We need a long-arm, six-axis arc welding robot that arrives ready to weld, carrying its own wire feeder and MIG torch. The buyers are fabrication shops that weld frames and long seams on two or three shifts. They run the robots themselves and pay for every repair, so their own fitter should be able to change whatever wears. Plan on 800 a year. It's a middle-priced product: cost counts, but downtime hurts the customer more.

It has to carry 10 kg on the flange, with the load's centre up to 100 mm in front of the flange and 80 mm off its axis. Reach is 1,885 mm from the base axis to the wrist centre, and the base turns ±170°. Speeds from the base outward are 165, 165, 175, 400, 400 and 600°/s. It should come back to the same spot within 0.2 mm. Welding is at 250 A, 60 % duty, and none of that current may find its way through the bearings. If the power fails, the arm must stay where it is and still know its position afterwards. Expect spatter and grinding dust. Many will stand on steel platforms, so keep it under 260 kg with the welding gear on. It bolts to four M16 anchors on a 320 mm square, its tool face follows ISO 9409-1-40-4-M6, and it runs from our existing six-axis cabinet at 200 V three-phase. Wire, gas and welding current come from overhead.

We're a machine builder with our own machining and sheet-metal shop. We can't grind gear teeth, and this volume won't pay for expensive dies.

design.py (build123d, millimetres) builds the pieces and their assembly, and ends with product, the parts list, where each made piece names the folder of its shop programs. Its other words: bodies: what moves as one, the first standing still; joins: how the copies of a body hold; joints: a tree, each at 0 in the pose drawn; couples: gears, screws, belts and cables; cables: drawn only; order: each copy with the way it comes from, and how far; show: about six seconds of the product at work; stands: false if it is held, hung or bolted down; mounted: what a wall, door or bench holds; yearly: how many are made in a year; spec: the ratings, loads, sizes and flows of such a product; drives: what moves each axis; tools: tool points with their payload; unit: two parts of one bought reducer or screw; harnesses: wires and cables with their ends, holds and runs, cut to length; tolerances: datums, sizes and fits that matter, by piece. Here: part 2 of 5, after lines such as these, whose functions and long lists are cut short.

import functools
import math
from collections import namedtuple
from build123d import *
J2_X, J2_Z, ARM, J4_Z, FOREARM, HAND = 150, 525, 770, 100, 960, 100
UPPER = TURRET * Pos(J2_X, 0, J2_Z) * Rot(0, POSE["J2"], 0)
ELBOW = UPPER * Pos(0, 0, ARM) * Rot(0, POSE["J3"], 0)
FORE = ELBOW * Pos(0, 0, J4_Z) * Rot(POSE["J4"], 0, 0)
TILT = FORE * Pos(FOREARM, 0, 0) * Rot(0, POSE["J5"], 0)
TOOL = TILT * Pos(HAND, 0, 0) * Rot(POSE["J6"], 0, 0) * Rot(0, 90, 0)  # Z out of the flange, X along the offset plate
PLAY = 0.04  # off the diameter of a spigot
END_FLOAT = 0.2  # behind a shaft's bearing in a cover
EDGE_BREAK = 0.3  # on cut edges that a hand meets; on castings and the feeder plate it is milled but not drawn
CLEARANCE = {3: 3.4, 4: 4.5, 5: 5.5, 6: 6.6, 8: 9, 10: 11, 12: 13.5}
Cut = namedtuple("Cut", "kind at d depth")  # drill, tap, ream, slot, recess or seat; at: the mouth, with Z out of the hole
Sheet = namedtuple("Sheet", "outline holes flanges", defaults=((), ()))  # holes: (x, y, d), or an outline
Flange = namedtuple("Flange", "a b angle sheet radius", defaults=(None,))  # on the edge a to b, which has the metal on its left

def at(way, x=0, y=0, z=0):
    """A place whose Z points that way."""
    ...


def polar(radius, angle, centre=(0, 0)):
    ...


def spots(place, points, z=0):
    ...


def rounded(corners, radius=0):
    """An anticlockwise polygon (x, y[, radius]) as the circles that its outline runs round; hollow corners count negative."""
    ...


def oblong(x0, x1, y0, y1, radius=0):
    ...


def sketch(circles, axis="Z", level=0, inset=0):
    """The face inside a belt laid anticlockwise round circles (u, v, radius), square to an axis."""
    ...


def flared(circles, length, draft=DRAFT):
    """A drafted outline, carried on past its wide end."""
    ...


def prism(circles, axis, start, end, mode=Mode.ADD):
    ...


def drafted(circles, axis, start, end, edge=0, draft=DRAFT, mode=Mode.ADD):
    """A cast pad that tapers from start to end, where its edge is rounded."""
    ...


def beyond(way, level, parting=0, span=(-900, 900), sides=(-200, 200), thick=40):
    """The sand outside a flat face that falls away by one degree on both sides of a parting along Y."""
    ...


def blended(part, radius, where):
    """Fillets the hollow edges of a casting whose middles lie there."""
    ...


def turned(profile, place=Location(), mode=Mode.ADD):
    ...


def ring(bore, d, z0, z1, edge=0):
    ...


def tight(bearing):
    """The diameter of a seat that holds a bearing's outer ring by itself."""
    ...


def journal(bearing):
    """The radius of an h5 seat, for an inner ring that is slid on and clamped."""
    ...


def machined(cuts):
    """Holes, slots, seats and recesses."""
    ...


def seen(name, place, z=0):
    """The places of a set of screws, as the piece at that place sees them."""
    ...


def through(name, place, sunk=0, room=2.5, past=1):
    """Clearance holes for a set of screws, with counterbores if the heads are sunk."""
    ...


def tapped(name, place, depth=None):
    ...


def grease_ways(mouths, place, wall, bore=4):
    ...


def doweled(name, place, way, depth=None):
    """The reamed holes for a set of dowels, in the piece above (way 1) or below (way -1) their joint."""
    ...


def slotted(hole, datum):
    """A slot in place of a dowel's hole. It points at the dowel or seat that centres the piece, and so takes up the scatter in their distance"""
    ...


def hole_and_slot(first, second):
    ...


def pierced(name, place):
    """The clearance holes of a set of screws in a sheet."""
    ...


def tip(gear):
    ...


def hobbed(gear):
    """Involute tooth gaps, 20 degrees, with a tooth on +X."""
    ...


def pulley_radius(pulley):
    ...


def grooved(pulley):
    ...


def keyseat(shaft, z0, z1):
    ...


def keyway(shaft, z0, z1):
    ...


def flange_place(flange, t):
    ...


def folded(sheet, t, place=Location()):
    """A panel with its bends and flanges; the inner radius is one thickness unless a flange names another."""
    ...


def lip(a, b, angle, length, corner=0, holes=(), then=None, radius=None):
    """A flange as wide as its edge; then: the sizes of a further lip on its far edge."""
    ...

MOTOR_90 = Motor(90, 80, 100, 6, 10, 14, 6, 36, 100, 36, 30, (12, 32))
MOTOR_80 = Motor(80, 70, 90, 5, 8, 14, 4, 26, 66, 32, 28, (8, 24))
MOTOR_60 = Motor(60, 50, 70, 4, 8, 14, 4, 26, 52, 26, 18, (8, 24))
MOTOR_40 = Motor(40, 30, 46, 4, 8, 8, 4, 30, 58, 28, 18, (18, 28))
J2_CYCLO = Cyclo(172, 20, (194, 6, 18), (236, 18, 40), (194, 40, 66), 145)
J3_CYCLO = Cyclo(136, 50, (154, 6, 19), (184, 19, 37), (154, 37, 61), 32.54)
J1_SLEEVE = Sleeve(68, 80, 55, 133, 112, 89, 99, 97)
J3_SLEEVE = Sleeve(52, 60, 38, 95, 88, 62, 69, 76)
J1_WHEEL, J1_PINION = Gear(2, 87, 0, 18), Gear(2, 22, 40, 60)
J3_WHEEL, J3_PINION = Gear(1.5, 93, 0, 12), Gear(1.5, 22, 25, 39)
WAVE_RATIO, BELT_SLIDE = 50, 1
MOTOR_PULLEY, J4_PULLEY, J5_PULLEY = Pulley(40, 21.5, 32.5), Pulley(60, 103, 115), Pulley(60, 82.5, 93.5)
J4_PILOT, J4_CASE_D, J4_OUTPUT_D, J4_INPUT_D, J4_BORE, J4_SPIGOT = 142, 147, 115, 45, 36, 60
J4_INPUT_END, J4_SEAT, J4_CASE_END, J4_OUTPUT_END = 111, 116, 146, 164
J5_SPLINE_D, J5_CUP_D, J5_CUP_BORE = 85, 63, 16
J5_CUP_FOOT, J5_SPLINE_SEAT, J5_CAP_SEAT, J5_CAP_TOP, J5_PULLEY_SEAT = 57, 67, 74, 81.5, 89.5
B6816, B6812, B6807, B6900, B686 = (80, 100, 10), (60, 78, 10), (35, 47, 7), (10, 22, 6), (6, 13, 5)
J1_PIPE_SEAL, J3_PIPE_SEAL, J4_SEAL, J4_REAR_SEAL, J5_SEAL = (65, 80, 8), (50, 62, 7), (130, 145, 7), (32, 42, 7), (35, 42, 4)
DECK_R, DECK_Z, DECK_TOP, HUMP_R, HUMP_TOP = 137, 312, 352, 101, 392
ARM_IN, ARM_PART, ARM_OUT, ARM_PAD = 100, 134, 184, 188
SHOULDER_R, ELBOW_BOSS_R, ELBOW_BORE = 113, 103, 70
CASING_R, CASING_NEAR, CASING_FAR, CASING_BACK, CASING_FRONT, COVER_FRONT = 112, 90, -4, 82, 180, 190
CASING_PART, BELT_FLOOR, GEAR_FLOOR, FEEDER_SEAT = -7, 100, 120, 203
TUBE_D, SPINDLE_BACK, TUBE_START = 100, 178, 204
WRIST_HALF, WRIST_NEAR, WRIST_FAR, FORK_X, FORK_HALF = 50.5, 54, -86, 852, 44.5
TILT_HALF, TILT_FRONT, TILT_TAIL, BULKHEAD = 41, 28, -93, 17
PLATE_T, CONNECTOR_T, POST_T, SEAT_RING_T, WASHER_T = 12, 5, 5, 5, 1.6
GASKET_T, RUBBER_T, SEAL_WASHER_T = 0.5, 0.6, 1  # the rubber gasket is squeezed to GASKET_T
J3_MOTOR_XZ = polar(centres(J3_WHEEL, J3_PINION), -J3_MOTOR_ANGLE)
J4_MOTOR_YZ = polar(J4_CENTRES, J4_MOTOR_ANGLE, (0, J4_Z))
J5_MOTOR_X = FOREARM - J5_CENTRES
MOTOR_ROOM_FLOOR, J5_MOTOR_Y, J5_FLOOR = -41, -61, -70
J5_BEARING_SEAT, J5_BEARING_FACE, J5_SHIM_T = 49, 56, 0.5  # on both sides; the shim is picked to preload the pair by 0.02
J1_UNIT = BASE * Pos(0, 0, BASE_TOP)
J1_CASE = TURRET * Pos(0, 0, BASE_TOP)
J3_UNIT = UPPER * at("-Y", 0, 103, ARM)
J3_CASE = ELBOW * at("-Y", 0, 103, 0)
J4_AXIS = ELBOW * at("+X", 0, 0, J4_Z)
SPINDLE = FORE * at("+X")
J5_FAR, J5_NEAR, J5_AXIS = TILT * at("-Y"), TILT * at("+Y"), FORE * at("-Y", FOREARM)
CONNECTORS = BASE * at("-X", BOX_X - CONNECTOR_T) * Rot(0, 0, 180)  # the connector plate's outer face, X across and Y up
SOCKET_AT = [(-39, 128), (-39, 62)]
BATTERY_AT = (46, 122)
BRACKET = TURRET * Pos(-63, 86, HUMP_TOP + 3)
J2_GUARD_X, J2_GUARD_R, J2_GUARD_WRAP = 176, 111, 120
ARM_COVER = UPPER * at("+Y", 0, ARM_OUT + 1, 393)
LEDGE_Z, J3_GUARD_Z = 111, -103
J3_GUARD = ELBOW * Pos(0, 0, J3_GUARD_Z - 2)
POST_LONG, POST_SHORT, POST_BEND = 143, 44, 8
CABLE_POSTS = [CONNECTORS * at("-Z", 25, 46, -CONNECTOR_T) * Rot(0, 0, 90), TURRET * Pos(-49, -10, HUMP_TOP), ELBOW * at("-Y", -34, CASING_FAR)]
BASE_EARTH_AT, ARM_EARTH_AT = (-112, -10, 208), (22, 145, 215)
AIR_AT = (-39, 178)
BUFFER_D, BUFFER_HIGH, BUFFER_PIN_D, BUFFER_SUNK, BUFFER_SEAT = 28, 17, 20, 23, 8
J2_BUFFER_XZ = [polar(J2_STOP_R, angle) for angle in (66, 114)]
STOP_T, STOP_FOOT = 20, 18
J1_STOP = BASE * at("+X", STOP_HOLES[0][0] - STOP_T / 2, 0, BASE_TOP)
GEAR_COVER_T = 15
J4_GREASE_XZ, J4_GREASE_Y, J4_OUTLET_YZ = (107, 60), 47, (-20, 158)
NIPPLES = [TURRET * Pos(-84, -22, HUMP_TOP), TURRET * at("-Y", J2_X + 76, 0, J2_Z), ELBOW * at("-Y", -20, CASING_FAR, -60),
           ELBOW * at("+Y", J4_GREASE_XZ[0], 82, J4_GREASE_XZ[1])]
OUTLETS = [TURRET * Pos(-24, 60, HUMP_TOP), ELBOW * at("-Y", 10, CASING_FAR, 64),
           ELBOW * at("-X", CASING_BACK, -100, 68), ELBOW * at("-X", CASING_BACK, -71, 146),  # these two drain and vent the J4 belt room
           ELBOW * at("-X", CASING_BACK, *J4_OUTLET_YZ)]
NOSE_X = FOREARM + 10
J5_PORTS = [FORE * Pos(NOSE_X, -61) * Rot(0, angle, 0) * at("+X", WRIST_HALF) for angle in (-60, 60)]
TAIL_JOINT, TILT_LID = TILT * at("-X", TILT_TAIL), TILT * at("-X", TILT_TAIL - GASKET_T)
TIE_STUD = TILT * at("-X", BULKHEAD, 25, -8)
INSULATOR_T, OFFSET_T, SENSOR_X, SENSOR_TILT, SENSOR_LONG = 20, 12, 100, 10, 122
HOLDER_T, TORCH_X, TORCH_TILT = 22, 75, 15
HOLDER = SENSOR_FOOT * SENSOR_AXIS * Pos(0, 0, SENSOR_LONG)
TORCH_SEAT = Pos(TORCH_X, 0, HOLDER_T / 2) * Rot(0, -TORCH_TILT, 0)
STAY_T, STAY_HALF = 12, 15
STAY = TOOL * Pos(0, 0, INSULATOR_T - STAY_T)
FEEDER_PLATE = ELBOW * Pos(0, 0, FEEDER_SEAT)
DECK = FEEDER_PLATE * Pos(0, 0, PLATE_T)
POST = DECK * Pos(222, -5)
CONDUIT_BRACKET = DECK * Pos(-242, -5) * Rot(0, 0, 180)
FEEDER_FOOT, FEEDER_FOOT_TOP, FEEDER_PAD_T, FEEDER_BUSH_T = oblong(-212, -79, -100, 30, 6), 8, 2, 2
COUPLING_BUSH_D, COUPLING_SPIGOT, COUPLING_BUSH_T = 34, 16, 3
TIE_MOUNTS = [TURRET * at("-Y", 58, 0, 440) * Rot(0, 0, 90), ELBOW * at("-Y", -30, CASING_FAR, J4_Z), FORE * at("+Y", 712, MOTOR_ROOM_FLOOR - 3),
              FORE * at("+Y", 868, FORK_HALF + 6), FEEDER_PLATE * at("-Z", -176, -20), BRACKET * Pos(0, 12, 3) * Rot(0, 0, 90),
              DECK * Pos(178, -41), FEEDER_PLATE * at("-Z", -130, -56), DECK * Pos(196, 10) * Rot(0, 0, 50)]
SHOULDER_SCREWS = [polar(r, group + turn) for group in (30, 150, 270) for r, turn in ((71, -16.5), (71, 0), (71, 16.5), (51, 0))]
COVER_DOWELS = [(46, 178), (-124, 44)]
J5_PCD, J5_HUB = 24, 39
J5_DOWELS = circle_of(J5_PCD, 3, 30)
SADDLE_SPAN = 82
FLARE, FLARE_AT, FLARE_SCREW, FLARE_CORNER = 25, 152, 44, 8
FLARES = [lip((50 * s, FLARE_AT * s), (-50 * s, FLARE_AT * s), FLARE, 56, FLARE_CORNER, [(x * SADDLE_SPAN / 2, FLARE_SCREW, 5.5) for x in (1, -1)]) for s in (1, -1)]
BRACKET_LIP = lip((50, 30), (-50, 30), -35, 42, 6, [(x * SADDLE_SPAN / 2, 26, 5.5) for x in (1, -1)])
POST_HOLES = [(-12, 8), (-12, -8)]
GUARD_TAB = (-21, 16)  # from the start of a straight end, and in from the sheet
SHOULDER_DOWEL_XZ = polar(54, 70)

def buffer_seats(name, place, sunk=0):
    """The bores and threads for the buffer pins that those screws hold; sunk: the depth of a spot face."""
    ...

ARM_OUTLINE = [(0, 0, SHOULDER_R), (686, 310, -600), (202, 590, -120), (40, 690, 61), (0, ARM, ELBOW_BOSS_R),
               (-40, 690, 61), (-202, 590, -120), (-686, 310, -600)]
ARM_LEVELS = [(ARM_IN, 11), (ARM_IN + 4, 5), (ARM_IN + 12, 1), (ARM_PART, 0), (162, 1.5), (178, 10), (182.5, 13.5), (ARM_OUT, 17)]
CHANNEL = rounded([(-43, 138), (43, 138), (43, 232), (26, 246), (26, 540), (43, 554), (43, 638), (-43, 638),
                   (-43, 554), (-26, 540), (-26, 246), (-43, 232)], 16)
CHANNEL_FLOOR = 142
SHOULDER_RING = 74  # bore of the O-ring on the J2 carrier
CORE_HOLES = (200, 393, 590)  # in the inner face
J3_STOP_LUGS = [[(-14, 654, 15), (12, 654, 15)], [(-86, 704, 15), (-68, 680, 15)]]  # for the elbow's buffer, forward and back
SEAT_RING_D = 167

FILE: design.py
def upper_arm_body(stock=0):
    """Parted on y = ARM_PART."""
    with BuildPart() as part:
        loft([sketch(ARM_OUTLINE, "Y", y, inset) for y, inset in ARM_LEVELS], ruled=True)
        drafted([(0, 0, 104)], "Y", ARM_IN + 3, SHOULDER_FACE - stock, draft=20)
        drafted([(0, 0, 91), (0, 92, 56)], "Y", ARM_OUT - 2, SHOULDER_LAND, draft=30)
        drafted([(0, 0, 83)], "Y", ARM_OUT, ARM_PAD + stock, draft=10)
        drafted([(0, ARM, 73)], "Y", ARM_OUT - 2, ELBOW_LAND, draft=20)
        drafted(oblong(-51, 51, 242, 544, 8), "Y", ARM_OUT - 2, ARM_OUT + 1 + stock, draft=10)
        for lug in J3_STOP_LUGS:
            drafted(lug, "Y", ARM_IN + 14, CASING_NEAR + 3, 1, 2)
        drafted(rounded([(86, -24), (108, -18), (110, 2), (88, 6)], 3), "Y", 150, 180, draft=2)  # witness mark lug
        drafted(CHANNEL, "Y", ARM_PAD + 6, CHANNEL_FLOOR, 8, mode=Mode.SUBTRACT)
        drafted([(*ARM_EARTH_AT[::2], 9)], "Y", CHANNEL_FLOOR - 1, ARM_EARTH_AT[1] + 2, draft=5)
    return part.part


def upper_arm_room():
    """One core under and beside the cable channel, and round the screw bosses of both ends"""
    with BuildPart() as part:
        room = rounded([(-84, 112), (84, 112), (75, 300), (71, 590), (80, 680), (-80, 680), (-71, 590), (-75, 300)], 20)
        drafted(room, "Y", ARM_PART, ARM_IN + 9, 6)
        for side in (1, -1):
            drafted(oblong(*sorted((side * 50, side * 70)), 160, 630, 8), "Y", ARM_PART, 168, 5)
        for hollow in ([(0, 0, SHOULDER_R - 13), (70, 112, 14), (-70, 112, 14)], [(-60, 664, 14), (60, 664, 14), (0, ARM, ELBOW_BOSS_R - 12)]):
            drafted(hollow, "Y", ARM_PART, ARM_IN + 10, 4)
            drafted(hollow, "Y", ARM_PART, 165, 4)
        pillars = [[(*SHOULDER_SCREWS[k + j], 12) for j in range(4)] for k in (0, 4, 8)]
        for boss in (*pillars, [(0, 0, 44), (*SHOULDER_DOWEL_XZ, 12)], [(0, ARM, 70)], *([(*xz, 17)] for xz in J2_BUFFER_XZ)):
            prism(boss, "Y", ARM_IN, ARM_OUT, Mode.SUBTRACT)
        for z in CORE_HOLES:
            drafted([(0, z, 23)], "Y", ARM_IN + 10, ARM_IN - 40, draft=2)
    return part.part


ARM_CLAMPS = [Cut("drill", at("+Y", 0, CHANNEL_FLOOR, z), 7, 9) for z in CORE_HOLES]  # core vents, which also take the fixture's screws
SHOULDER_FACE, SHOULDER_LAND, ELBOW_LAND = 93, ARM_OUT + 2.5, ARM_PAD - 1
SHOULDER_SEAT, ELBOW_SEAT = Cut("seat", at("-Y", 0, SHOULDER_FACE, 0), J2_CYCLO.carrier, 3), Cut("seat", at("-Y", 0, ARM_IN, ARM), J3_CYCLO.carrier, 3)
UPPER_ARM_CUTS = [
    SHOULDER_SEAT,
    Cut("recess", at("-Y", 0, 96, 0), SHOULDER_RING + 4, 1.6),
    Cut("recess", at("-Y", 0, 97, 0), 72, 57),
    Cut("recess", at("+Y", 0, ARM_PAD, 0), SEAT_RING_D + 1, SEAT_RING_T),
    Cut("recess", at("+Y", 0, ARM_PAD - SEAT_RING_T, 0), 70, 11),
    ELBOW_SEAT,
    Cut("recess", at("-Y", 0, ARM_IN + 3, ARM), ELBOW_BORE, 42),
    Cut("recess", at("+Y", 0, ARM_PAD, ARM), ELBOW_BORE, 44),
    *[Cut("seat", at("-Y", 0, ARM_IN, z), 49.91, 10) for z in CORE_HOLES],
    *through("Shoulder screw", UPPER), *through("Elbow screw", UPPER, 9, 4),
    slotted(*doweled("Shoulder dowel", UPPER, 1), SHOULDER_SEAT), slotted(*doweled("Elbow dowel", UPPER, 1), ELBOW_SEAT), *buffer_seats("J2 buffer screw", UPPER, 2),
    Cut("recess", at("+Y", *ARM_EARTH_AT) * Pos(0, 0, 2), 20, 2), *tapped("Arm earth screw", UPPER, 14),
    *[Cut("recess", mouth, 12, 7) for mouth in seen("Elbow plug", UPPER, 7)],
    *[cut for name in ("Shoulder plug", "Elbow plug", "Arm cover screw") for cut in tapped(name, UPPER)],
    *tapped("Grease outlet plug", UPPER, 22),
]


def make_upper_arm():
    with BuildPart() as part:
        add(upper_arm_body())
        add(upper_arm_room(), mode=Mode.SUBTRACT)
        machined([*ARM_CLAMPS, *UPPER_ARM_CUTS])
    return part.part


# The gear case seen from the front (y, z): an octagon round J4, with a lobe for the motor
GEAR_CASE = rounded([(CASING_NEAR, 60), (CASING_NEAR, 142), (41, 194), (CASING_PART, 196, 200), (-80, 192), (-114, 181), (-126, 167), (-156, 156),
                     (-156, 66), (-112, 24), (-39, 6), (CASING_PART, 4, 200), (42, 6)], 7)
J4_LOBE_YZ = (-89, J4_Z)


def elbow_casing_body(stock=0):
    """Parted on y = CASING_PART."""
    with BuildPart() as part:
        prism(GEAR_CASE, "X", 40, CASING_FRONT + 2 * stock)
        add(beyond("-X", 44.5, CASING_PART), mode=Mode.SUBTRACT)
        for side in (34, -36):
            drafted(oblong(6, 177, 184, FEEDER_SEAT + 9, 4), "Y", CASING_PART, side, 2, 1)
        drafted(oblong(60, BELT_FLOOR + 7, J4_MOTOR_YZ[1] - 44, J4_MOTOR_YZ[1] + 44, 6), "Y", -70, J4_MOTOR_YZ[0] - 42, 3, 1)  # J4 motor pad
        prism(oblong(0, 190, -40, 40), "Z", FEEDER_SEAT + stock, 220, Mode.SUBTRACT)
        prism(oblong(0, CASING_BACK, -200, CASING_PART), "Z", 0, 220, Mode.SUBTRACT)
        drafted([(0, 0, CASING_R)], "Y", CASING_PART, CASING_NEAR, 5, 1)
        drafted(oblong(-86, 60, 20, LEDGE_Z + 3, 6), "Y", CASING_PART, CASING_NEAR - 1, draft=1)
        drafted(rounded([(20, J3_GUARD_Z - 3), (129, J3_GUARD_Z - 3, 24), (129, -28), (176, 8), (176, 40), (20, 40)], 6), "Y", CASING_PART, 52, 4, 1)
        drafted([(37, -50, 41), (118, 14, 19), (103, 66, 15), (40, 60, 20)], "Y", 40, CASING_NEAR + 1, 3, 2)  # buffer pad
        blended(part, 5, lambda middle: middle.Z < 62 and middle.Y > CASING_PART + 1)
        loft([sketch(rounded([(70, -72), (122, -26), (174, 12), (174, 44), (70, 20)], 3), "Y", 47),
              sketch(rounded([(70, -64), (112, -20), (138, 12), (138, 46), (70, 20)], 3), "Y", 76)], ruled=True)  # gusset from the gear case to the barrel
    return part.part


def elbow_casing_room():
    """The room for the J4 unit, and behind its seat for the belt"""
    with BuildPart() as part:
        for outline, floor in (([(0, J4_Z, 84)], GEAR_FLOOR), ([(*J4_LOBE_YZ, 59)], GEAR_FLOOR), ([(0, J4_Z, 55)], BELT_FLOOR),
                               ([(0, J4_Z, 39), (*J4_MOTOR_YZ, 28)], BELT_FLOOR), ([(-110, 86, 30)], BELT_FLOOR)):
            drafted(outline, "X", CASING_FRONT + 10, floor, 2, 1)
    return part.part


ELBOW_CLAMP_XZ = [polar(100, a) for a in (55, 165, 259)]  # fixture holes


def elbow_casing_pockets():
    """Open to the far side: the way into the spindle, and pockets that even out the walls"""
    outlines = ((rounded([(-76, 62), (-44, 100), (-76, 100)], 7), 74), (rounded([(28, 84), (72, 48), (72, 102), (28, 102)], 6), 40),
                (oblong(52, 76, 128, 184, 6), 38), ([(114, -6, 7), (134, -4, 7)], 36), ([(112, -87, 8)], 30), *(([(*xz, 8)], 3) for xz in ELBOW_CLAMP_XZ[1:]))
    return [drafted(outline, "Y", CASING_PART - 1, deep, 2, 1, Mode.PRIVATE) for outline, deep in outlines]


ELBOW_CLAMPS = [Cut("drill", at("+Y", x, CASING_NEAR + 1, z), 8.5, 90) for x, z in ELBOW_CLAMP_XZ]
J4_PORTS = grease_ways(OUTLETS[2:4], ELBOW, GEAR_FLOOR - CASING_BACK, 5)  # they take the fixture's screws before they are tapped
J4_OUTLET_WAY = grease_ways(OUTLETS[4:], ELBOW, J4_SEAT - CASING_BACK)
ELBOW_CASING_CUTS = [
    *ELBOW_CLAMPS, *grease_ways([NIPPLES[2], OUTLETS[1]], ELBOW, 24),
    Cut("recess", at("+Y", 0, CASING_NEAR + 1), 186, 25),
    Cut("seat", at("+Y", 0, 66), J3_CYCLO.spigot[0], 25),
    Cut("recess", at("+Y", 0, 41), 148, 22),
    Cut("seat", at("+Y", 0, 19), B6812[1], 11),  # H7: the bearing comes pressed onto the centre gear, and slides in
    Cut("recess", at("+Y", 0, 8), 73, 2),
    Cut("seat", at("+Y", 0, 6), J3_PIPE_SEAL[1], 7),
    Cut("recess", at("+Y", 0, -1), 53, 7),
    Cut("seat", at("-Y", J3_MOTOR_XZ[0], CASING_FAR, J3_MOTOR_XZ[1]), MOTOR_90.spigot, 4),
    Cut("recess", at("-Y", J3_MOTOR_XZ[0], 0, J3_MOTOR_XZ[1]), 42, 44),
    Cut("seat", at("+X", GEAR_FLOOR, 0, J4_Z), J4_PILOT, GEAR_FLOOR - J4_SEAT),
    Cut("seat", at("+X", BELT_FLOOR, 0, J4_Z), J4_REAR_SEAL[1], 9),
    Cut("recess", at("+X", BELT_FLOOR - 9, 0, J4_Z), 38, 49),
    Cut("recess", at("-X", CASING_BACK, *J4_MOTOR_YZ), MOTOR_80.spigot + 2 * BELT_SLIDE, 4),
    Cut("recess", at("-X", CASING_BACK + 4, *J4_MOTOR_YZ), 30, 16),
    *[Cut("ream", at("+X", CASING_FRONT, *yz), 5, 10) for yz in COVER_DOWELS],
    Cut("recess", ELBOW.inverse() * NIPPLES[3] * Pos(0, 0, 10), 16, 10), *grease_ways(NIPPLES[3:], ELBOW, 36),
    Cut("drill", at("+X", J4_SEAT, J4_GREASE_Y, J4_GREASE_XZ[1]), 4, J4_SEAT - J4_GREASE_XZ[0] + 1),
    *buffer_seats("Buffer screw", ELBOW, 10),
    *[cut for name in ("J3 case screw", "J3 motor screw", "J3 guard screw", "J4 case screw", "J4 motor screw",
                       "Front cover screw", "Feeder plate screw", "Elbow post screw", "Elbow tie screw") for cut in tapped(name, ELBOW)],
    *tapped("Elbow hood screw", ELBOW, 14),
]


def make_elbow_casing():
    with BuildPart() as part:
        add(elbow_casing_body())
        add([elbow_casing_room(), *elbow_casing_pockets()], mode=Mode.SUBTRACT)
        prism(oblong(-90, -8, -10, 95), "Z", LEDGE_Z, LEDGE_Z + 5, Mode.SUBTRACT)
        prism(oblong(36, 140, -10, 95), "Z", J3_GUARD_Z, -130, Mode.SUBTRACT)
        prism(rounded([(-120, -120), (190, -120), (190, 3), (CASING_BACK - 1, 3), (CASING_BACK - 1, 40), (CASING_BACK - 4, 90), (CASING_BACK - 4, 210),
                       (-120, 210)]), "Y", CASING_FAR, -9, Mode.SUBTRACT)
        machined([*J4_PORTS, *J4_OUTLET_WAY, *ELBOW_CASING_CUTS])
    return part.part


COVER_JOINT = CASING_FRONT + GASKET_T


def front_cover_body(stock=0):
    """Parted on its joint face. It carries only the seal."""
    with BuildPart() as part:
        drafted(flared(GEAR_CASE, stock), "X", COVER_JOINT - stock, COVER_FRONT, 2)
    return part.part


COVER_DOWEL_HOLES = [Cut("ream", at("-X", COVER_JOINT, *yz), 5, 5) for yz in COVER_DOWELS]
FRONT_COVER_CUTS = [
    Cut("seat", at("-X", COVER_JOINT, 0, J4_Z), *J4_SEAL[1:]),
    Cut("recess", at("-X", COVER_JOINT + J4_SEAL[2], 0, J4_Z), J4_SEAL[0] + 1, 3),
    *hole_and_slot(*COVER_DOWEL_HOLES), *through("Front cover screw", ELBOW, 4, 1.5),
]


def make_front_cover():
    with BuildPart() as part:
        add(front_cover_body())
        machined(FRONT_COVER_CUTS)
    return part.part


NEAR_CHEEK = [(674, -42, 8), (850, -20, 30), (892, -101, -58), (FOREARM, 0, 42), (892, 101, -58), (850, 20, 30), (674, 42, 8)]
FAR_CHEEK = [(780, -36, 12.5), (NOSE_X, 0, 48.5), (780, 36, 12.5)]


def forearm_body(stock=0):
    """Tube and wrist fork in one, parted on y = 0."""
    with BuildPart() as part:
        loft([sketch([(640, -38.5, 12), (NOSE_X, 0, WRIST_HALF), (640, 38.5, 12)], "Y", 0),
              sketch([(641, -37.5, 12), (NOSE_X, 0, 49.5), (641, 37.5, 12)], "Y", -46), sketch(FAR_CHEEK, "Y", WRIST_FAR)], ruled=True)
        if stock:
            drafted(FAR_CHEEK, "Y", WRIST_FAR, WRIST_FAR - stock)
        turned([(0, 630), (TUBE_D / 2 - 1, 630), (103, 775), (103, 1030), (0, 1030)], at("+X"), Mode.INTERSECT)
        drafted(NEAR_CHEEK, "Y", 0, WRIST_NEAR + stock, draft=1)
        prism([(FOREARM, 0, 29)], "Y", WRIST_NEAR, J5_BEARING_FACE + stock)
        turned(ring(0, TUBE_D - 1, TUBE_START - stock, 690), at("+X"))
    return part.part


def forearm_room():
    """The tube's bore and the motor room."""
    with BuildPart() as part:
        turned([(0, TUBE_START - 10), (34, TUBE_START - 10), (34, 228), (43, 256), (43, 690), (34, 702), (0, 702)], at("+X"))
        drafted(oblong(688, 847, -35, 35, 12), "Y", WRIST_NEAR + 10, MOTOR_ROOM_FLOOR, draft=1)
    return part.part


def forearm_gap():
    with BuildPart() as part:
        prism(rounded([(FORK_X, -FORK_HALF, 4), (1030, -FORK_HALF), (1030, FORK_HALF), (FORK_X, FORK_HALF, 4)]), "Z", -60, 60)
    return part.part


J5_SEAT = oblong(J5_MOTOR_X - 32.5, J5_MOTOR_X + 32.5, -32, 32, 10.5)
J5_BELT_ROOM = oblong(J5_MOTOR_X - 33, FOREARM - 10, -33, 33, 8.5)
J5_PORT_CUTS = [cut for port in J5_PORTS for cut in (Cut("drill", FORE.inverse() * port, 4.2, 26), Cut("tap", FORE.inverse() * port, 5, 10))]
FOREARM_CUTS = [
    *doweled("Tube dowel", FORE, 1),
    Cut("seat", at("-Y", FOREARM, WRIST_FAR), J5_SPLINE_D, -WRIST_FAR - J5_SPLINE_SEAT),
    Cut("recess", at("-Y", FOREARM, -J5_SPLINE_SEAT), J5_CUP_D + 2, J5_SPLINE_SEAT - J5_BEARING_FACE),
    *[Cut("seat", at(way, FOREARM) * Pos(0, 0, z), d, 7) for way in ("+Y", "-Y") for z, d in ((J5_BEARING_FACE, tight(B6807)), (J5_BEARING_SEAT, J5_SEAL[1]))],
    Cut("recess", at("-Y", J5_MOTOR_X, J5_FLOOR), MOTOR_60.spigot + 2 * BELT_SLIDE, 10),
    *[Cut("drill", mouth, MOTOR_60.screw + 2 * BELT_SLIDE, 11) for mouth in seen("J5 motor screw", FORE)],
    *[Cut("recess", FORE.inverse() * mount * Pos(0, 0, 5), 20, 5) for mount in TIE_MOUNTS[2:4]],
    *[cut for name in ("Tube screw", "J5 cap screw", "Gear cover screw", "Wrist cover screw", "Wrist ear screw") for cut in tapped(name, FORE)],
    *tapped("Wrist tie screw", FORE, 8),
]


def make_forearm():
    with BuildPart() as part:
        add(forearm_body())
        add([forearm_room(), forearm_gap()], mode=Mode.SUBTRACT)
        prism(J5_SEAT, "Y", J5_MOTOR_Y, MOTOR_ROOM_FLOOR + 1, Mode.SUBTRACT)
        prism(J5_BELT_ROOM, "Y", J5_FLOOR, WRIST_FAR, Mode.SUBTRACT)
        machined([*FOREARM_CUTS, *J5_PORT_CUTS])
    return part.part


WRIST_COVER_TOP = 76
COVER_CHANNEL = [(712, -20, 10), (FOREARM, 0, 33), (712, 20, 10)]


def wrist_cover_room():
    return drafted(COVER_CHANNEL, "Y", WRIST_NEAR + GASKET_T - 3, 71.5, 4, 3, Mode.PRIVATE)


def wrist_cover_body(stock=0):
    with BuildPart() as part:
        drafted(flared([(x, z, r - 1) for x, z, r in NEAR_CHEEK], stock, 3), "Y", WRIST_NEAR + GASKET_T - stock, WRIST_COVER_TOP, 5, 3)
        prism(rounded([(660, 60), (686, 60, 3), (700, WRIST_COVER_TOP), (700, 80), (660, 80)]), "Z", -60, 60, Mode.SUBTRACT)
    return part.part


WRIST_COVER_CUTS = [*through("Wrist cover screw", FORE, 16, 10), *through("Wrist ear screw", FORE, 4, 2)]


def make_wrist_cover():
    with BuildPart() as part:
        add(wrist_cover_body())
        add(wrist_cover_room(), mode=Mode.SUBTRACT)
        machined(WRIST_COVER_CUTS)
    return part.part


GEAR_COVER_JOINT = WRIST_FAR - GASKET_T


def gear_cover_body(stock=0):
    with BuildPart() as part:
        drafted(flared(FAR_CHEEK, stock, 3), "Y", GEAR_COVER_JOINT + stock, WRIST_FAR - GEAR_COVER_T, 4, 3)
    return part.part


BELT_CHANNEL = [(J5_MOTOR_X, 0, 29), (FOREARM, 0, 34)]


def gear_cover_room():
    return drafted(BELT_CHANNEL, "Y", GEAR_COVER_JOINT + 3, WRIST_FAR - GEAR_COVER_T + 4, 2, 3, Mode.PRIVATE)


GEAR_COVER_CUTS = through("Gear cover screw", FORE, 12, 1)


def make_gear_cover():
    with BuildPart() as part:
        add(gear_cover_body())
        add(gear_cover_room(), mode=Mode.SUBTRACT)
        machined(GEAR_COVER_CUTS)
    return part.part


TILT_SECTION = oblong(-TILT_HALF - 1, TILT_HALF + 1, -43, 43, 7)
TILT_ROOM = oblong(-27, 33, -36, 36, 14)


def tilting_body_body(stock=0):
    with BuildPart() as part:
        drafted(flared(TILT_SECTION, stock, 1), "X", TILT_FRONT + stock, TILT_TAIL - stock, draft=1)
    return part.part


def tilting_body_room():
    with BuildPart() as part:
        drafted(TILT_ROOM, "X", TILT_TAIL - 10, BULKHEAD - 2, 2, 1)
    return part.part


J6_SEAT = oblong(-24, 29.5, -24, 24, 10.5)
TILTING_BODY_CUTS = [
    Cut("seat", at("+X", TILT_FRONT), 64, 3),
    Cut("seat", at("+X", TILT_FRONT - 3), MOTOR_40.spigot, 11),
    Cut("seat", at("+Y", 0, TILT_HALF + 1), 34, 3),
    Cut("recess", at("+Y", 0, 39), 18, 11),
    Cut("seat", at("-Y", 0, -TILT_HALF - 1), 34, 3),
    *[Cut("ream", mouth, 4, 7) for mouth in spots(at("-Y"), J5_DOWELS, J5_HUB)],
    *through("J6 motor screw", TILT, past=3), Cut("tap", TILT.inverse() * TIE_STUD * at("-Z", 0, 0, -8), 4, 13),
    *tapped("Trunnion screw", TILT, 12), *tapped("J6 case screw", TILT, 13), *tapped("J5 hub screw", TILT, 16), *tapped("Tail lid screw", TILT),
]


def make_tilting_body():
    with BuildPart() as part:
        add(tilting_body_body())
        add(tilting_body_room(), mode=Mode.SUBTRACT)
        prism(J6_SEAT, "X", BULKHEAD - 5, BULKHEAD, Mode.SUBTRACT)
        machined(TILTING_BODY_CUTS)
    return part.part


# ================================================================ sheet metal
def sheet_part(sheet, t, cuts=()):
    with BuildPart() as part:
        folded(sheet, t)
        if cuts:
            machined(cuts)
    return part.part


CONNECTOR_PLATE_AT = CONNECTORS * Pos(0, 0, -CONNECTOR_T)
CONNECTOR_PLATE = Sheet(oblong(-101, 101, 14, 215, 6), [
    *pierced("Connector plate screw", CONNECTORS), (*AIR_AT, 14.5),
    *[oblong(u - 33, u + 33, v - 18, v + 18, 2) for u, v in SOCKET_AT],  # cut-out of a size 10B heavy-duty housing
    oblong(BATTERY_AT[0] - 37, BATTERY_AT[0] + 37, BATTERY_AT[1] - 37, BATTERY_AT[1] + 37, 12)])
CONNECTOR_PLATE_CUTS = [cut for name in ("Socket screw", "Battery box screw", "Base post screw", "Earth screw") for cut in tapped(name, CONNECTOR_PLATE_AT, CONNECTOR_T)]


def make_connector_plate():
    return sheet_part(CONNECTOR_PLATE, CONNECTOR_T, CONNECTOR_PLATE_CUTS)


def walls(corners, edges, depth, gap=1.5):
    """Square flanges on those edges of a polygon, each stopping short of the corners."""
    ends = [(Vector(corners[k]), Vector(corners[(k + 1) % len(corners)])) for k in edges]
    return [lip(tuple(a + (b - a).normalized() * gap)[:2], tuple(b + (a - b).normalized() * gap)[:2], 90, depth, 2) for a, b in ends]


HOOD_FACE = [(-113, HUMP_TOP + 6), (6, HUMP_TOP + 6), (6, 604), (-55, 604), (-96, 580), (-113, 539)]
TURRET_HOOD = Sheet(rounded(HOOD_FACE), [oblong(-88, -38, 403, 450, 8)], [
    lip((-112, HUMP_TOP + 6), (-14, HUMP_TOP + 6), -90, 26, 4, [(38, 15, 9), (0, 15, 4), (-38, 15, 9)]), *walls(HOOD_FACE, (2, 3, 4, 5), 68)])


def make_turret_hood():
    return sheet_part(TURRET_HOOD, 3)


CLAMP_BRACKET = Sheet(rounded([(-50, 0, 4), (50, 0, 4), (50, 30), (-50, 30)]), pierced("Bracket screw", BRACKET), [BRACKET_LIP])
CLAMP_BRACKET_CUTS = tapped("Bracket tie screw", BRACKET, 3)


def make_clamp_bracket():
    return sheet_part(CLAMP_BRACKET, 3, CLAMP_BRACKET_CUTS)


SADDLE_WIDE, SADDLE_HIGH = 33, 32
SADDLE_CROWN = Pos(0, 0, SADDLE_HIGH)
SADDLE_HALF, SADDLE_REACH = SADDLE_WIDE / 2 - 3, (SADDLE_SPAN - SADDLE_WIDE) / 2
SADDLE_EAR = (90, SADDLE_REACH + 2, 3, [(0, SADDLE_REACH - 6, 5.5)])
SADDLE = Sheet(oblong(-SADDLE_HALF, SADDLE_HALF, -8, 8), (), [
    lip((s * SADDLE_HALF, -s * 8), (s * SADDLE_HALF, s * 8), -90, SADDLE_HIGH - 9, then=SADDLE_EAR) for s in (1, -1)])


def make_saddle():
    return sheet_part(SADDLE, 3)


GUARD_TAB_HOLE = [(0, GUARD_TAB[1] - 2, 6.6)]
J2_GUARD_END = Sheet(rounded([(-46, 0), (46, 0), (46, 92, 4), (4, 92, 4), (-46, 34)]), (), [lip((-46, 32), (-46, 10), -90, 24, 4, GUARD_TAB_HOLE)])
J2_MOTOR_GUARD = Sheet(oblong(-34, 0, -96, -4), (), [
    lip((-10, -4), (-32, -4), -90, 24, 4, GUARD_TAB_HOLE), Flange((0, -96), (0, -4), -J2_GUARD_WRAP, J2_GUARD_END, J2_GUARD_R)])


def make_j2_motor_guard():
    return sheet_part(J2_MOTOR_GUARD, 2)


HARNESS_COVER = Sheet(oblong(-50, 50, -FLARE_AT, FLARE_AT), pierced("Arm cover screw", ARM_COVER), FLARES)


def make_harness_cover():
    """Its rim is broken on both sides."""
    with BuildPart() as part:
        folded(HARNESS_COVER, 3)
        rim = [edge for face in part.faces() if abs(face.normal_at().Z) < 0.5 and face.area > 100 and face.geom_type == GeomType.PLANE for edge in face.edges()]
        corners = [edge for edge in part.edges().filter_by(GeomType.CIRCLE) if abs(edge.radius - FLARE_CORNER) < 0.01]
        chamfer([edge for edge in rim if abs(edge.length - 3) > 0.01] + corners, EDGE_BREAK)
    return part.part


ELBOW_HOOD_FACE = [(-83, LEDGE_Z + 4), (30, LEDGE_Z + 4), (30, 176), (-21, 176), (-46, 155), (-83, 122)]
ELBOW_HOOD_SHEET = Sheet(rounded(ELBOW_HOOD_FACE), (), [
    *walls(ELBOW_HOOD_FACE, (1, 2, 3), 40), lip((-76, LEDGE_Z + 4), (-12, LEDGE_Z + 4), 90, 70, 4, [(22, 60, 6.6), (-22, 60, 6.6)])])


def make_elbow_hood():
    return sheet_part(ELBOW_HOOD_SHEET, 2)


J3_MOTOR_GUARD = Sheet(rounded([(40, -118, 6), (130, -118), (130, 42), (40, 42, 6)]), pierced("J3 guard screw", J3_GUARD), [
    Flange((130, -118), (130, 42), 90, Sheet(rounded([(-80, 0), (80, 0), (80, 104, 4), (-29, 104, 4), (-29, 74, 4), (-80, 74, 4)])))])


def make_j3_motor_guard():
    return sheet_part(J3_MOTOR_GUARD, 2)


def cable_post(length, radius, foot=22, more=()):
    """An angle with a waist for the cable tie"""
    side = [(15, 0), (15, length - 18, 2), (9, length - 18, 2), (9, length - 8, 2), (15, length - 8, 2), (15, length, 4)]
    leg = Flange((0, -15), (0, 15), 90, Sheet(rounded(side + [(-x, *rest) for x, *rest in reversed(side)])), radius)
    return Sheet(rounded([(-foot, -15, 2), (0, -15), (0, 15), (-foot, 15, 2)]), [(*hole, 5.5) for hole in POST_HOLES], [leg, *more])


AIR_LIP = lip((-50, -15), (-22, -15), 90, 30, 6, [(0, 16, 14.5)])
CABLE_POST, ELBOW_CABLE_POST = cable_post(POST_LONG, POST_BEND), cable_post(POST_SHORT, 3, 52, [AIR_LIP])
AIR_FITTINGS = [CONNECTORS * Pos(AIR_AT), CABLE_POSTS[2] * flange_place(AIR_LIP, 3) * at("-Z", *AIR_LIP.sheet.holes[0][:2])]


def make_cable_post():
    return sheet_part(CABLE_POST, POST_T)


def make_elbow_cable_post():
    return sheet_part(ELBOW_CABLE_POST, 3)


STOP_BLOCK = Sheet(rounded([(-48, 0), (48, 0), (48, STOP_FOOT, 1), (24, STOP_FOOT, 3), (7, 56, 10), (7, 73, 2), (-7, 73, 2), (-7, 56, 10),
                            (-24, STOP_FOOT, 3), (-48, STOP_FOOT, 1)]))
STOP_BLOCK_CUTS = through("Stop block screw", J1_STOP)


def make_stop_block():
    return sheet_part(STOP_BLOCK, STOP_T, STOP_BLOCK_CUTS)


# The shoulder screws stand too close for washers: their pad is a steel ring, which spreads their 60 kN each over the aluminium
SEAT_RING_AT = UPPER * at("+Y", 0, ARM_PAD - SEAT_RING_T)
SEAT_RING = Sheet([(0, 0, SEAT_RING_D / 2)], [(0, 0, 70), *pierced("Shoulder screw", SEAT_RING_AT), *[(x, y, 15) for x, y, _ in pierced("Shoulder plug", SEAT_RING_AT)]])


def make_seat_ring():
    return sheet_part(SEAT_RING, SEAT_RING_T)


GASKET = FORE * at("+Y", 0, WRIST_NEAR)

WRIST_GASKET = Sheet([(x, z, r - 1.5) for x, z, r in NEAR_CHEEK],
                     [[(700, -23, 12), (FOREARM, 0, 33), (700, 23, 12)], *pierced("Wrist cover screw", GASKET), *pierced("Wrist ear screw", GASKET)])


def make_wrist_gasket():
    return sheet_part(WRIST_GASKET, RUBBER_T)


# The two belt covers lie on hard gasket paper
FRONT_JOINT, GEAR_JOINT = ELBOW * at("+X", CASING_FRONT), FORE * at("-Y", 0, WRIST_FAR)
FRONT_GASKET = Sheet(GEAR_CASE, [[(0, J4_Z, 83), (*J4_LOBE_YZ, 58)], *pierced("Front cover screw", FRONT_JOINT), *[(*yz, 5.5) for yz in COVER_DOWELS]])
GEAR_GASKET = Sheet(FAR_CHEEK, [BELT_CHANNEL, *pierced("Gear cover screw", GEAR_JOINT)])


def make_front_gasket():
    return sheet_part(FRONT_GASKET, GASKET_T)


def make_gear_gasket():
    return sheet_part(GEAR_GASKET, GASKET_T)


TAIL_LID = Sheet(oblong(-40, 40, -41, 41, 5))
TAIL_LID_CUTS = through("Tail lid screw", TILT_LID, 3.5, 1)


def make_tail_lid():
    return sheet_part(TAIL_LID, 5, TAIL_LID_CUTS)


TAIL_GASKET = Sheet(TAIL_LID.outline, [TILT_ROOM, *pierced("Tail lid screw", TAIL_JOINT)])


def make_tail_gasket():
    return sheet_part(TAIL_GASKET, RUBBER_T)


FEEDER_PAD = Sheet([(x, y, r + 3) for x, y, r in FEEDER_FOOT])
FEEDER_PAD_CUTS = [Cut("drill", Pos(x, y, FEEDER_PAD_T), d, FEEDER_PAD_T + 1) for x, y, d in pierced("Feeder screw", DECK)]


def make_feeder_pad():
    return sheet_part(FEEDER_PAD, FEEDER_PAD_T, FEEDER_PAD_CUTS)


FEEDER_WINDOW = rounded([(-100, -50), (-36, -50), (-24, -40), (-4, -40), (-4, 4), (-100, 4)], 12)
FEEDER_PLATE_SHEET = Sheet(rounded([(-252, -104), (-70, -104), (0, -48), (232, -48), (232, 8), (170, 38), (-252, 38)], 6),
                           [*pierced("Feeder plate screw", FEEDER_PLATE), FEEDER_WINDOW])
FEEDER_PLATE_CUTS = [cut for name in ("Feeder screw", "Gas valve screw", "Post screw", "Conduit bracket screw", "Supply tie screw")
                     for cut in tapped(name, FEEDER_PLATE, PLATE_T)]


def make_feeder_plate():
    return sheet_part(FEEDER_PLATE_SHEET, PLATE_T, FEEDER_PLATE_CUTS)


POST_LEG = Flange((0, -40), (0, 2), 72, Sheet(rounded([(-21, 0), (21, 0), (21, 114, 20), (-4, 142, 8), (-34, 142, 8), (-59, 114, 20), (-59, 50, 20), (-21, 22, 6)]),
                                             [[(-19, 81, 27), (-19, 87, 27)], (-19, 131, 10.5)]))
ROD_POST = Sheet(rounded([(-32, -40, 4), (0, -40), (0, 2), (-32, 2, 4)]), pierced("Post screw", POST), [POST_LEG])


def make_rod_post():
    return sheet_part(ROD_POST, 4)


CONDUIT_LEG = lip((0, -22), (0, 22), 56, 58, then=(34, 40, 12, [(0, 22, COUPLING_SPIGOT + 0.5)]))
CONDUIT_BRACKET_SHEET = Sheet(rounded([(-26, -22, 4), (0, -22), (0, 22), (-26, 22, 4)]), pierced("Conduit bracket screw", CONDUIT_BRACKET), [CONDUIT_LEG])
COUPLING = CONDUIT_BRACKET * flange_place(CONDUIT_LEG, 4) * flange_place(CONDUIT_LEG.sheet.flanges[0], 4) * at("-Z", 0, 22, -COUPLING_BUSH_T)


def make_conduit_bracket():
    return sheet_part(CONDUIT_BRACKET_SHEET, 4)


HOSE_STAY = Sheet(oblong(62, 186, -STAY_HALF, STAY_HALF, 6))
HOSE_STAY_CUTS = [*[Cut("drill", mouth, 6.6, STAY_T + 1) for mouth in seen("Sensor screw", STAY)], *tapped("Stay screw", STAY)]


def make_hose_stay():
    return sheet_part(HOSE_STAY, STAY_T, HOSE_STAY_CUTS)


# ================================================================ turned pieces and gears; profiles are (r, z[, chamfer])
PRESS = 0.04  # interference of the sleeve pin in the torch holder
J4_PIPE_PRESS = 0.07  # of the steel J4 pipe, h6, in the H7 bore of its aluminium flange


def turned_part(profile, gear=None, cuts=(), seats=(), way=None, pulley=None):
    """seats: key seats (shaft diameter, z0, z1); way: the same for a keyway in the bore."""
    with BuildPart() as part:
        turned(profile)
        for seat in seats:
            keyseat(*seat)
        if way:
            keyway(*way)
        if cuts:
            machined(cuts)
        if gear:
            hobbed(gear)
        if pulley:
            grooved(pulley)
    return part.part


def crown(pulley):
    return [(pulley_radius(pulley), pulley.z0), (pulley_radius(pulley), pulley.z1)]


def rim(gear):
    return [(tip(gear), gear.z0), (tip(gear), gear.z1)]


J1_WHEEL_AT, J3_WHEEL_AT = J1_CASE * Pos(0, 0, J1_SLEEVE.f1), J3_CASE * Pos(0, 0, J3_SLEEVE.f1)
J1_WHEEL_PART = dict(profile=[(42, 0, 0.5), *rim(J1_WHEEL), (76, 18, 0.5), (76, 11), (42, 11)], gear=J1_WHEEL, cuts=through("J1 wheel screw", J1_WHEEL_AT))
J3_WHEEL_PART = dict(profile=[(32, 0, 0.5), *rim(J3_WHEEL), (62, 12, 0.5), (62, 6), (32, 6)], gear=J3_WHEEL, cuts=through("J3 wheel screw", J3_WHEEL_AT))
J1_PINION_PART = dict(profile=[(9.5, 12, 0.5), (17, 12, 0.5), (17, 40), *rim(J1_PINION), (9.5, 60)], gear=J1_PINION, way=(19, 12, 60))
J3_PINION_PART = dict(profile=[(7, 6, 0.5), (13, 6, 0.5), (13, 25), *rim(J3_PINION), (7, 39)], gear=J3_PINION, way=(14, 6, 39))
J4_PULLEY_PART = dict(profile=[(24, J4_PULLEY.z0, 0.5), *crown(J4_PULLEY), (J4_INPUT_D / 2, J4_PULLEY.z1, 0.5), (J4_INPUT_D / 2, J4_INPUT_END), (17, J4_INPUT_END),
                               (17, J4_INPUT_END - 4), (24, J4_INPUT_END - 4)], pulley=J4_PULLEY, cuts=through("J4 pulley screw", J4_AXIS))
J4_PIPE_R, J4_SPIGOT_R, J4_FLANGE_R, J4_PIPE_COLLAR = J4_REAR_SEAL[0] / 2, (J4_SPIGOT - PLAY) / 2, J4_SEAL[0] / 2, SPINDLE_BACK - 4
J4_FLANGE_PART = dict(profile=[(J4_PIPE_R, J4_OUTPUT_END - 3), (J4_SPIGOT_R, J4_OUTPUT_END - 3, 0.5), (J4_SPIGOT_R, J4_OUTPUT_END), (J4_FLANGE_R, J4_OUTPUT_END, 0.5),
                               (J4_FLANGE_R, SPINDLE_BACK, 0.5), (J4_SPIGOT / 2, SPINDLE_BACK, 0.5), (J4_SPIGOT / 2, J4_PIPE_COLLAR), (J4_PIPE_R, J4_PIPE_COLLAR, 0.5)],
                      cuts=[*through("J4 output screw", SPINDLE, 7, 1), *tapped("Spindle screw", SPINDLE, 16)])
J4_PIPE_PART = dict(profile=[(13.5, 80, 1), (J4_PIPE_R - 0.05, 80, 1), (J4_PIPE_R - 0.05, 159), (J4_PIPE_R + J4_PIPE_PRESS / 2, 160), (J4_PIPE_R + J4_PIPE_PRESS / 2, J4_PIPE_COLLAR),
                             (18.5, J4_PIPE_COLLAR), (18.5, J4_PIPE_COLLAR + 3, 0.5), (13.5, J4_PIPE_COLLAR + 3, 2)])
J4_SPINDLE_PART = dict(profile=[(21, SPINDLE_BACK - 3), (J4_SPIGOT_R, SPINDLE_BACK - 3, 0.5), (J4_SPIGOT_R, SPINDLE_BACK), (J4_FLANGE_R, SPINDLE_BACK, 1),
                                (J4_FLANGE_R, COVER_FRONT, 0.5), (TUBE_D / 2 - 0.5, COVER_FRONT), (TUBE_D / 2 - 0.5, TUBE_START), (32, TUBE_START, 1), (32, 192), (21, 182)],
                       cuts=[*through("Tube screw", SPINDLE, 7, 1), *through("Spindle screw", SPINDLE, 6.5, 1),
                             *hole_and_slot(*doweled("Tube dowel", SPINDLE, -1))])
# The J5 bearings are pressed into the fork, and the hub and the trunnion slide into them
R6, R10, R35 = (journal(bearing) for bearing in (B686, B6900, B6807))
J5_PILOT_SEAT, J5_WAVE_FOOT, J5_PULLEY_FOOT = J5_CUP_FOOT + 2 - B686[2], 66, J5_CAP_SEAT + B6900[2]
J5_HUB_PART = dict(profile=[(0, J5_HUB), (17 - PLAY / 2, J5_HUB, 0.5), (17 - PLAY / 2, 42.5), (R35, 43.5), (R35, J5_BEARING_FACE), (19.3, J5_BEARING_FACE),
                            (19.3, J5_CUP_FOOT), (J5_CUP_BORE / 2 - 0.01, J5_CUP_FOOT), (J5_CUP_BORE / 2 - 0.01, J5_CUP_FOOT + 2, 0.3),
                            (tight(B686) / 2, J5_CUP_FOOT + 2, 0.3), (tight(B686) / 2, J5_PILOT_SEAT), (5.3, J5_PILOT_SEAT), (5.3, J5_PILOT_SEAT - 1), (0, J5_PILOT_SEAT - 1)],
                   cuts=[*through("J5 hub screw", J5_FAR), *[Cut("ream", Pos(*xy, J5_CUP_FOOT), 4, J5_CUP_FOOT - J5_HUB + 1) for xy in J5_DOWELS]])
J5_INPUT_KEYS = [(B6900[0], z, z + 6) for z in (J5_WAVE_FOOT + 1, J5_PULLEY_FOOT + 1.5)]
J5_INPUT_PART = dict(profile=[(0, J5_PILOT_SEAT), (R6, J5_PILOT_SEAT, 0.4), (R6, J5_CUP_FOOT + 2), (4, J5_CUP_FOOT + 2), (4, 62), (7, 64.5), (7, J5_WAVE_FOOT), (R10, J5_WAVE_FOOT),
                              (R10, J5_PULLEY_SEAT - 0.5, 0.4), (0, J5_PULLEY_SEAT - 0.5)], seats=J5_INPUT_KEYS, cuts=tapped("J5 pulley screw", J5_AXIS))
J5_CAP_PART = dict(profile=[(tight(B6900) / 2, J5_CAP_SEAT, 0.3), ((J5_SPLINE_D - PLAY) / 2, J5_CAP_SEAT, 0.5), ((J5_SPLINE_D - PLAY) / 2, J5_CAP_TOP, 0.5), (9.2, J5_CAP_TOP),
                            (9.2, J5_PULLEY_FOOT + END_FLOAT), (tight(B6900) / 2, J5_PULLEY_FOOT + END_FLOAT)], cuts=through("J5 cap screw", J5_AXIS, 3.5, 1, -6))
J5_PULLEY_PART = dict(profile=[(5, J5_PULLEY_FOOT), (6.9, J5_PULLEY_FOOT), (8, J5_PULLEY_FOOT + 1), (8, J5_PULLEY.z0), *crown(J5_PULLEY), (22, J5_PULLEY.z1, 0.5),
                               (22, J5_PULLEY_SEAT), (5, J5_PULLEY_SEAT)], pulley=J5_PULLEY, way=(B6900[0], J5_PULLEY_FOOT, J5_PULLEY_SEAT))
TRUNNION_COLLAR = J5_BEARING_FACE + J5_SHIM_T
TRUNNION_PART = dict(profile=[(8.5, J5_HUB, 1), (17 - PLAY / 2, J5_HUB, 0.3), (17 - PLAY / 2, 42.5), (R35, 43.5), (R35, TRUNNION_COLLAR), (19.5, TRUNNION_COLLAR),
                              (19.5, TRUNNION_COLLAR + 3, 0.5), (8.5, TRUNNION_COLLAR + 3, 1)], cuts=through("Trunnion screw", J5_NEAR, 3, 1))
PIPE_CORD, PIPE_RING_Z = 1.5, 6


def pipe_groove(r):
    """For the O-ring between a centre pipe and its reducer: 20 % squeeze."""
    return [(r, PIPE_RING_Z - 1), (r - 1.2, PIPE_RING_Z - 1), (r - 1.2, PIPE_RING_Z + 1), (r, PIPE_RING_Z + 1)]


J1_PIPE_PART = dict(profile=[(29.5, -8, 2), (45, -8, 0.5), (45, -4), (32.5, -4), *pipe_groove(32.5), (32.5, 158, 1), (29.5, 158, 1)], cuts=through("J1 pipe screw", J1_UNIT))
J3_PIPE_PART = dict(profile=[(22.5, -3, 2), (34, -3, 0.5), (34, 0), (25, 0), *pipe_groove(25), (25, 108, 1), (22.5, 108, 1)], cuts=through("J3 pipe screw", J3_UNIT))
# Tool face to ISO 9409-1-40-4-M6
TOOL_FLANGE_PART = dict(profile=[(0, -20.5), (10 - PLAY / 2, -20.5, 0.5), (10 - PLAY / 2, -18), (29, -18, 0.5), (29, -6, 0.5), (25 - PLAY / 2, -6),
                                 (25 - PLAY / 2, 0, 0.5), (12.5, 0, 0.5), (12.5, -6), (0, -6)],
                        cuts=[*through("Flange screw", TOOL, 11.5, 1, 3), *tapped("Insulator screw", TOOL), Cut("ream", Pos(20, 0, 0), 6, 8)])
INSULATOR_PART = dict(profile=[(0, 0), (25, 0), (25, -5.5, 0.5), (29, -5.5, 0.5), (29, INSULATOR_T, 0.5), (0, INSULATOR_T)],
                      cuts=[*through("Insulator screw", TOOL, INSULATOR_T - 6, 3), *tapped("Offset plate screw", TOOL, 14.5), Cut("drill", at("-Z", 20), 6.1, 6),
                            *doweled("Plate dowel", TOOL, -1)])
BUFFER_PIN_PART = dict(profile=[(0, -BUFFER_SUNK), ((BUFFER_PIN_D - PLAY) / 2, -BUFFER_SUNK, 0.5), ((BUFFER_PIN_D - PLAY) / 2, BUFFER_HIGH, 0.5), (7, BUFFER_HIGH),
                                (7, BUFFER_SEAT), (0, BUFFER_SEAT)], cuts=[Cut("drill", Pos(0, 0, BUFFER_SEAT), CLEARANCE[8], BUFFER_SEAT + BUFFER_SUNK + 1)])
COUPLING_BUSH_PART = dict(profile=[(6.1, -6.5), (COUPLING_SPIGOT / 2, -6.5, 0.5), (COUPLING_SPIGOT / 2, 0), (COUPLING_BUSH_D / 2, 0),
                                   (COUPLING_BUSH_D / 2, COUPLING_BUSH_T, 0.5), (6.1, COUPLING_BUSH_T)])
COUPLING_WASHER_PART = dict(profile=ring(COUPLING_SPIGOT + 0.2, COUPLING_BUSH_D, 0, COUPLING_BUSH_T))
TORCH_BARREL, SLEEVE_D = 32, 40
TORCH_SLEEVE = ring(TORCH_BARREL, SLEEVE_D - PLAY, -22, 22, 0.5)
SLIT = 2
# A glass-fibre pin clocks the sleeve in the holder, and a notch in the sleeve takes the torch's lug
TORCH_KEY, TORCH_KEY_Z = 4, -18
SLEEVE_PIN_HOLE = Cut("drill", at("+Y", 0, SLEEVE_D / 2), TORCH_KEY + 0.1, 5)


def make_j1_wheel():
    return turned_part(**J1_WHEEL_PART)


def make_j1_pinion():
    return turned_part(**J1_PINION_PART)


def make_j1_pipe():
    return turned_part(**J1_PIPE_PART)


def make_j3_wheel():
    return turned_part(**J3_WHEEL_PART)


def make_j3_pinion():
    return turned_part(**J3_PINION_PART)


def make_j3_pipe():
    return turned_part(**J3_PIPE_PART)


def make_j4_pulley():
    return turned_part(**J4_PULLEY_PART)


def make_j4_output_flange():
    return turned_part(**J4_FLANGE_PART)


def make_j4_pipe():
    return turned_part(**J4_PIPE_PART)


def make_j4_spindle():
    return turned_part(**J4_SPINDLE_PART)


def make_j5_pulley():
    return turned_part(**J5_PULLEY_PART)


def make_j5_input_shaft():
    return turned_part(**J5_INPUT_PART)


def make_j5_cap():
    return turned_part(**J5_CAP_PART)


def make_j5_hub():
    return turned_part(**J5_HUB_PART)


def make_buffer_pin():
    return turned_part(**BUFFER_PIN_PART)


def make_coupling_bush():
    return turned_part(**COUPLING_BUSH_PART)


def make_coupling_washer():
    return turned_part(**COUPLING_WASHER_PART)


def make_trunnion():
    return turned_part(**TRUNNION_PART)


def make_tool_flange():
    return turned_part(**TOOL_FLANGE_PART)


def make_insulator():
    return turned_part(**INSULATOR_PART)


def make_torch_sleeve():
    """Its slit is turned away from the holder's."""
    with BuildPart() as part:
        turned(TORCH_SLEEVE)
        prism(oblong(-SLEEVE_D, 0, -SLIT / 2, SLIT / 2), "Z", -23, 23, Mode.SUBTRACT)
        prism([(0, -26, TORCH_KEY / 2), (0, TORCH_KEY_Z, TORCH_KEY / 2)], "Y", 0, SLEEVE_D, Mode.SUBTRACT)
        machined([SLEEVE_PIN_HOLE])
    return part.part


# ================================================================ torch mount and cable rod
OFFSET_PLATE_AT = TOOL * Pos(0, 0, INSULATOR_T)
OFFSET_PLATE = Sheet([(0, 0, 29), (122, -21, 8), (122, 21, 8)])
OFFSET_PLATE_CUTS = [*through("Offset plate screw", OFFSET_PLATE_AT),
                     *[Cut("drill", Pos(x, y, OFFSET_T), d, OFFSET_T + 1) for x, y, d in pierced("Sensor screw", OFFSET_PLATE_AT)],
                     *doweled("Plate dowel", OFFSET_PLATE_AT * Pos(0, 0, -OFFSET_T), -1, OFFSET_T + 1),
                     *hole_and_slot(*doweled("Sensor dowel", OFFSET_PLATE_AT, -1, OFFSET_T + 1))]


def make_offset_plate():
    return sheet_part(OFFSET_PLATE, OFFSET_T, OFFSET_PLATE_CUTS)


HOLDER_END = TORCH_X + 42
HOLDER_OUTLINE = [(0, 0, 29), (TORCH_X, 0, 29), (TORCH_X + 31, -20, -7), (HOLDER_END - 2, -11, 2), (HOLDER_END - 2, 11, 2), (TORCH_X + 31, 20, -7), (TORCH_X, 0, 29)]
HOLDER_BORE = Cut("recess", TORCH_SEAT * Pos(0, 0, 18), SLEEVE_D, 35)
HOLDER_CUTS = [*through("Holder screw", HOLDER, 6, 1.5), *through("Torch clamp screw", HOLDER, past=-1), *tapped("Torch clamp screw", HOLDER, 15),
               *hole_and_slot(*doweled("Holder dowel", HOLDER, 1)), Cut("ream", at("+Y", TORCH_X, 29, HOLDER_T / 2), TORCH_KEY, 10)]


def make_torch_holder():
    with BuildPart() as part:
        prism(HOLDER_OUTLINE, "Z", 0, HOLDER_T)
        machined([HOLDER_BORE, *HOLDER_CUTS])
        prism(oblong(TORCH_X, HOLDER_END + 1, -SLIT / 2, SLIT / 2), "Z", 0, HOLDER_T, Mode.SUBTRACT)
    return part.part


ROD_D = 6
ROD_BENDS = [(18, 0, 33, 12), (315, 90, 90, 12), (12, 90, 180, 32), (4, 0, 120, 32)]  # feed, turn, bend, radius
ROD_SEAT = POST * flange_place(POST_LEG, 4) * at("-Z", *POST_LEG.sheet.holes[1][:2]) * Rot(0, 0, -90)
# The springy rod stands in a socket, so that no thread weakens its foot
ROD_SOCKET_HIGH, ROD_SUNK = 20, 16
ROD_SET_SCREW = at("+Y", 0, 8, 12)
ROD_FLAT_Y, ROD_FLAT_Z = 2.5, (4, 12)  # ground, for the set screw
ROD_SOCKET_THREAD = dict(d=10, pitch=1.5, z0=-14, z1=-3)
ROD_SOCKET_PART = dict(profile=[(0, -14), (5, -14, 1), (5, -3), (3.9, -3), (3.9, 0), (8, 0), (8, ROD_SOCKET_HIGH, 2), (0, ROD_SOCKET_HIGH)],
                       cuts=[Cut("drill", Pos(0, 0, ROD_SOCKET_HIGH), ROD_D + 0.1, ROD_SUNK), Cut("tap", ROD_SET_SCREW, 5, 6)])
ROD = ROD_SEAT * Pos(0, 0, ROD_SOCKET_HIGH - ROD_SUNK)


def make_rod_socket():
    return turned_part(**ROD_SOCKET_PART)


def rod_path():
    """The rod starts along +Z and bends toward +X. Gives its edges and the place in the middle of its loop."""
    here, edges = Location(), []
    for feed, turn, angle, radius in ROD_BENDS:
        edges.append(Edge.make_line(here.position, (here * Pos(0, 0, feed)).position))
        centre = here * Pos(0, 0, feed) * Rot(0, 0, turn) * Pos(radius, 0, 0)
        edges.append(Edge.make_three_point_arc(*((centre * Rot(0, angle * t, 0) * Pos(-radius, 0, 0)).position for t in (0, 0.5, 1))))
        here = centre * Rot(0, angle, 0) * Pos(-radius, 0, 0)
    return edges, centre


def make_support_rod():
    with BuildPart() as part:
        sweep(sketch([(0, 0, ROD_D / 2)]), Wire(rod_path()[0]))
        prism(oblong(-ROD_D, ROD_D, ROD_FLAT_Y, ROD_D), "Z", *ROD_FLAT_Z, Mode.SUBTRACT)
    return part.part
